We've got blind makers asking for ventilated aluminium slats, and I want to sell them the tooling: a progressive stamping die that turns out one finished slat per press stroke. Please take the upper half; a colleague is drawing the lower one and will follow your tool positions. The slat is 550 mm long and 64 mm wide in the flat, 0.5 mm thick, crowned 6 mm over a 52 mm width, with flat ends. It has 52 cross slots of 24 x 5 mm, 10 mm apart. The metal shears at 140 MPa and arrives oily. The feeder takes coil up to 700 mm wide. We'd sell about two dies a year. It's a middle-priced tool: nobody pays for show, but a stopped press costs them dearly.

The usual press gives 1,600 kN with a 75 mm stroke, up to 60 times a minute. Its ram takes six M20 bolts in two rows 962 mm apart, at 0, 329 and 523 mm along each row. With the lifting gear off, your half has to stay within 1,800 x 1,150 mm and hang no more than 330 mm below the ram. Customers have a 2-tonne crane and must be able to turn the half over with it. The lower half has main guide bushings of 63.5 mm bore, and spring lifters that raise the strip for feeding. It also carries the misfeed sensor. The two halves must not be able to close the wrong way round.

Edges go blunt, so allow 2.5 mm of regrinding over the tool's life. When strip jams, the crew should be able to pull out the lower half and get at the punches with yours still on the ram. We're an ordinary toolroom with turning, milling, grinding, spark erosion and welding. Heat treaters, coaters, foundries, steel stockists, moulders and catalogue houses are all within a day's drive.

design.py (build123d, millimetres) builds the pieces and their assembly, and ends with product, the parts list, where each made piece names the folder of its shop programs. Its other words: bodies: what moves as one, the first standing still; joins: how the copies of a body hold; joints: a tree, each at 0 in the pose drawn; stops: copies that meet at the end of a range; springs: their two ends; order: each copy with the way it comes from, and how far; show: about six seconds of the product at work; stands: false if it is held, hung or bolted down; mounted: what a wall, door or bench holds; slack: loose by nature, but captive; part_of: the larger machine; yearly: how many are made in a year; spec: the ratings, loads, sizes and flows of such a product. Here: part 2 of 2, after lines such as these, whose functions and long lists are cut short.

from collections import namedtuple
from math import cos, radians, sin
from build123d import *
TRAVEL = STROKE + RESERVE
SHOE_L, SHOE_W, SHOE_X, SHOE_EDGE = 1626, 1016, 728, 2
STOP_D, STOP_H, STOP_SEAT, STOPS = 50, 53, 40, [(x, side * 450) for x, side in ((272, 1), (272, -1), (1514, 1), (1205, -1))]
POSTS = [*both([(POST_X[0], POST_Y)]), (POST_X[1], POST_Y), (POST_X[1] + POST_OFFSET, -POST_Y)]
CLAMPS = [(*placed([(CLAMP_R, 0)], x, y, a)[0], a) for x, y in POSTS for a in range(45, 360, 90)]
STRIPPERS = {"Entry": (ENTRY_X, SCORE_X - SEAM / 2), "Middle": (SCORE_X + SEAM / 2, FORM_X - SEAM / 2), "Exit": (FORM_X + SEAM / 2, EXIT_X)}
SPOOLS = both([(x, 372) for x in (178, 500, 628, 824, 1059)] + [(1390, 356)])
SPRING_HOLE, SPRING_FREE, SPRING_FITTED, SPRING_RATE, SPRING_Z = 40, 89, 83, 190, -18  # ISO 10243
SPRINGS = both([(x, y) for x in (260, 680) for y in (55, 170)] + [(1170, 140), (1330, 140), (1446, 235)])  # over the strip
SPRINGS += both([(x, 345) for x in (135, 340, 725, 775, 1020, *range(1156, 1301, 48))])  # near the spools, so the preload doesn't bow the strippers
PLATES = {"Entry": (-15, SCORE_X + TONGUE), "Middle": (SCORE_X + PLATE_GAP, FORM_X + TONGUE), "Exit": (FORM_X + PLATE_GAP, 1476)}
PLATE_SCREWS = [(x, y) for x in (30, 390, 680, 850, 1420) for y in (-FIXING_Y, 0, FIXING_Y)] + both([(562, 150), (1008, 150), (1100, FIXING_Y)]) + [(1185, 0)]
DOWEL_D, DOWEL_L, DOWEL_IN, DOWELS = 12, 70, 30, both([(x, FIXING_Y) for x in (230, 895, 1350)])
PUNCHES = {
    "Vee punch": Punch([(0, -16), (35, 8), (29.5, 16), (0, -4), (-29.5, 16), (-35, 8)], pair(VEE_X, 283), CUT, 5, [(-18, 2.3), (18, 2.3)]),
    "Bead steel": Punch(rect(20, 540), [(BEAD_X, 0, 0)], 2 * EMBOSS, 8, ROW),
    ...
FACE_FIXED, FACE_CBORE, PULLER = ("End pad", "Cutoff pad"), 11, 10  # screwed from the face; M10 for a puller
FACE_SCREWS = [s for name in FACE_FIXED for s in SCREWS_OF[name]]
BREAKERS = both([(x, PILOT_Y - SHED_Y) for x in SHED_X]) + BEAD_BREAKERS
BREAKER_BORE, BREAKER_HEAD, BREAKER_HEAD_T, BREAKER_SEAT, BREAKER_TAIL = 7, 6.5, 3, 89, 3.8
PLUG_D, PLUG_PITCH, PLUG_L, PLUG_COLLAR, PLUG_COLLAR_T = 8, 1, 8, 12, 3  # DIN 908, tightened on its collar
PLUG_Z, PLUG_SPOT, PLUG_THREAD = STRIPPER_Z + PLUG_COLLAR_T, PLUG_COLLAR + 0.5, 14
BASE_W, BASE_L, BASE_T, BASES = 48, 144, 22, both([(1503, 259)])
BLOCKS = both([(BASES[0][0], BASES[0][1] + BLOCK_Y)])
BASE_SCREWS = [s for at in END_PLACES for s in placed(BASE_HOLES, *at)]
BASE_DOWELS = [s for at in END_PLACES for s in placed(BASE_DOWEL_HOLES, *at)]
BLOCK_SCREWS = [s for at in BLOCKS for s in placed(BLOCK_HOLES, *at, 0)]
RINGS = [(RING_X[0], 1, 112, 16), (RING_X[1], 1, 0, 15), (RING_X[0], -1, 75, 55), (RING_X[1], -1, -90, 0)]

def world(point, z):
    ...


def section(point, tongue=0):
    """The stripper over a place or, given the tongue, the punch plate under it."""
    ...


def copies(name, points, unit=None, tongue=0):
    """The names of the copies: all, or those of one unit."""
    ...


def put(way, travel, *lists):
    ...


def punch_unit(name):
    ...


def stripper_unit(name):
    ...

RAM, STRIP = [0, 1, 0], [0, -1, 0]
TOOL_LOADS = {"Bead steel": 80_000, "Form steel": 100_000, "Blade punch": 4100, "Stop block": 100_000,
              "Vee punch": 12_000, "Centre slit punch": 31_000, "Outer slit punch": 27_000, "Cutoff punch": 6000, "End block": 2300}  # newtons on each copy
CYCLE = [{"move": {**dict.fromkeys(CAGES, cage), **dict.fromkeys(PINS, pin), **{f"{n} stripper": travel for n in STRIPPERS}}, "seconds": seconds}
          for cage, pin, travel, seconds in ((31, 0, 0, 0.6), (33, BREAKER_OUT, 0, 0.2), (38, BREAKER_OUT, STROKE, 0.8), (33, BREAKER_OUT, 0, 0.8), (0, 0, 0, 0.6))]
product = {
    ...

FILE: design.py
    "springs": [
        *[{"copy": f"Die spring-{k}", "from": ["shoe", world(p, SPRING_Z)], "to": [f"{section(p)} stripper", world(p, SPRING_Z + SPRING_FITTED)]} for k, p in enumerate(SPRINGS, 1)],
        *[{"copy": f"Breaker spring-{k}", "from": [f"{section(p)} stripper", world(p, PLUG_Z + PLUG_L)], "to": [f"breaker {k}", world(p, BREAKER_SEAT - BREAKER_HEAD_T)]} for k, p in enumerate(BREAKERS, 1)],
    ],
    "order": [
        {"put": ["Shoe-1"]},
        *[{"put": [f"Hoist {part}-{k}" for part in ("bolt", "swivel", "bail")], "from": [0, 0, ring[1]], "travel": 60} for k, ring in enumerate(RINGS, 1)],
        *put(STRIP, 250, copies("Guide post", POSTS), copies("Toe clamp", CLAMPS), copies("Clamp screw", CLAMPS), copies("Dowel", DOWELS), copies("Base dowel", BASE_DOWELS)),
        *[punch_unit(n) for n in PLATES],
        *put(STRIP, 250, *[[f"@{n} punches"] for n in PLATES], copies("Plate screw", PLATE_SCREWS),
             *[copies(n, PUNCHES[n].places) for n in FACE_FIXED], copies("Face screw", FACE_SCREWS),
             copies("Stop block", STOPS), copies("Stop screw", STOPS), copies("End base", BASES), copies("Base screw", BASE_SCREWS),
             copies("End block", BLOCKS), copies("Block screw", BLOCK_SCREWS), copies("Die spring", SPRINGS)),
        *put(RAM, 150, copies("Spool", SPOOLS)),
        *[stripper_unit(n) for n in STRIPPERS],
        *put(STRIP, 250, *[[f"@{n} stripper"] for n in STRIPPERS], copies("Spool screw", SPOOLS),
             copies("Ball cage", POSTS), copies("Cage cap", POSTS), copies("Post screw", POSTS)),
    ],
    "show": 2 * CYCLE,
    "spec": {  # aluminium strip 624 x 0.5, 70 N a mm of cut; about 950 kN in all, on a press of 1600 kN
        "size": [SHOE_L, None, None],
        "grams": 1_750_000,
        "mates": [["Guide post-1", "die post 2 in"], ["Guide pin-1", "die post 24"], ["Shoe-1", "M24"]],
        "work": [{"drive": f"{n} stripper", "by": "motor", "out": f"{n} stripper", "travel": TRAVEL, "rated": 1_600_000,
                  "newtons": len(copies("Die spring", SPRINGS, n)) * SPRING_RATE * (SPRING_FREE - SPRING_FITTED + TRAVEL)} for n in STRIPPERS],  # the press moves the shoe and the strip halts the strippers
        "loads": [*[{"on": f"{name}-1", "newtons": force, "way": RAM} for name, force in TOOL_LOADS.items()],
                  {"on": "Hoist bail-2", "newtons": 17_500, "way": [0, 0, 1]}],
    },
}
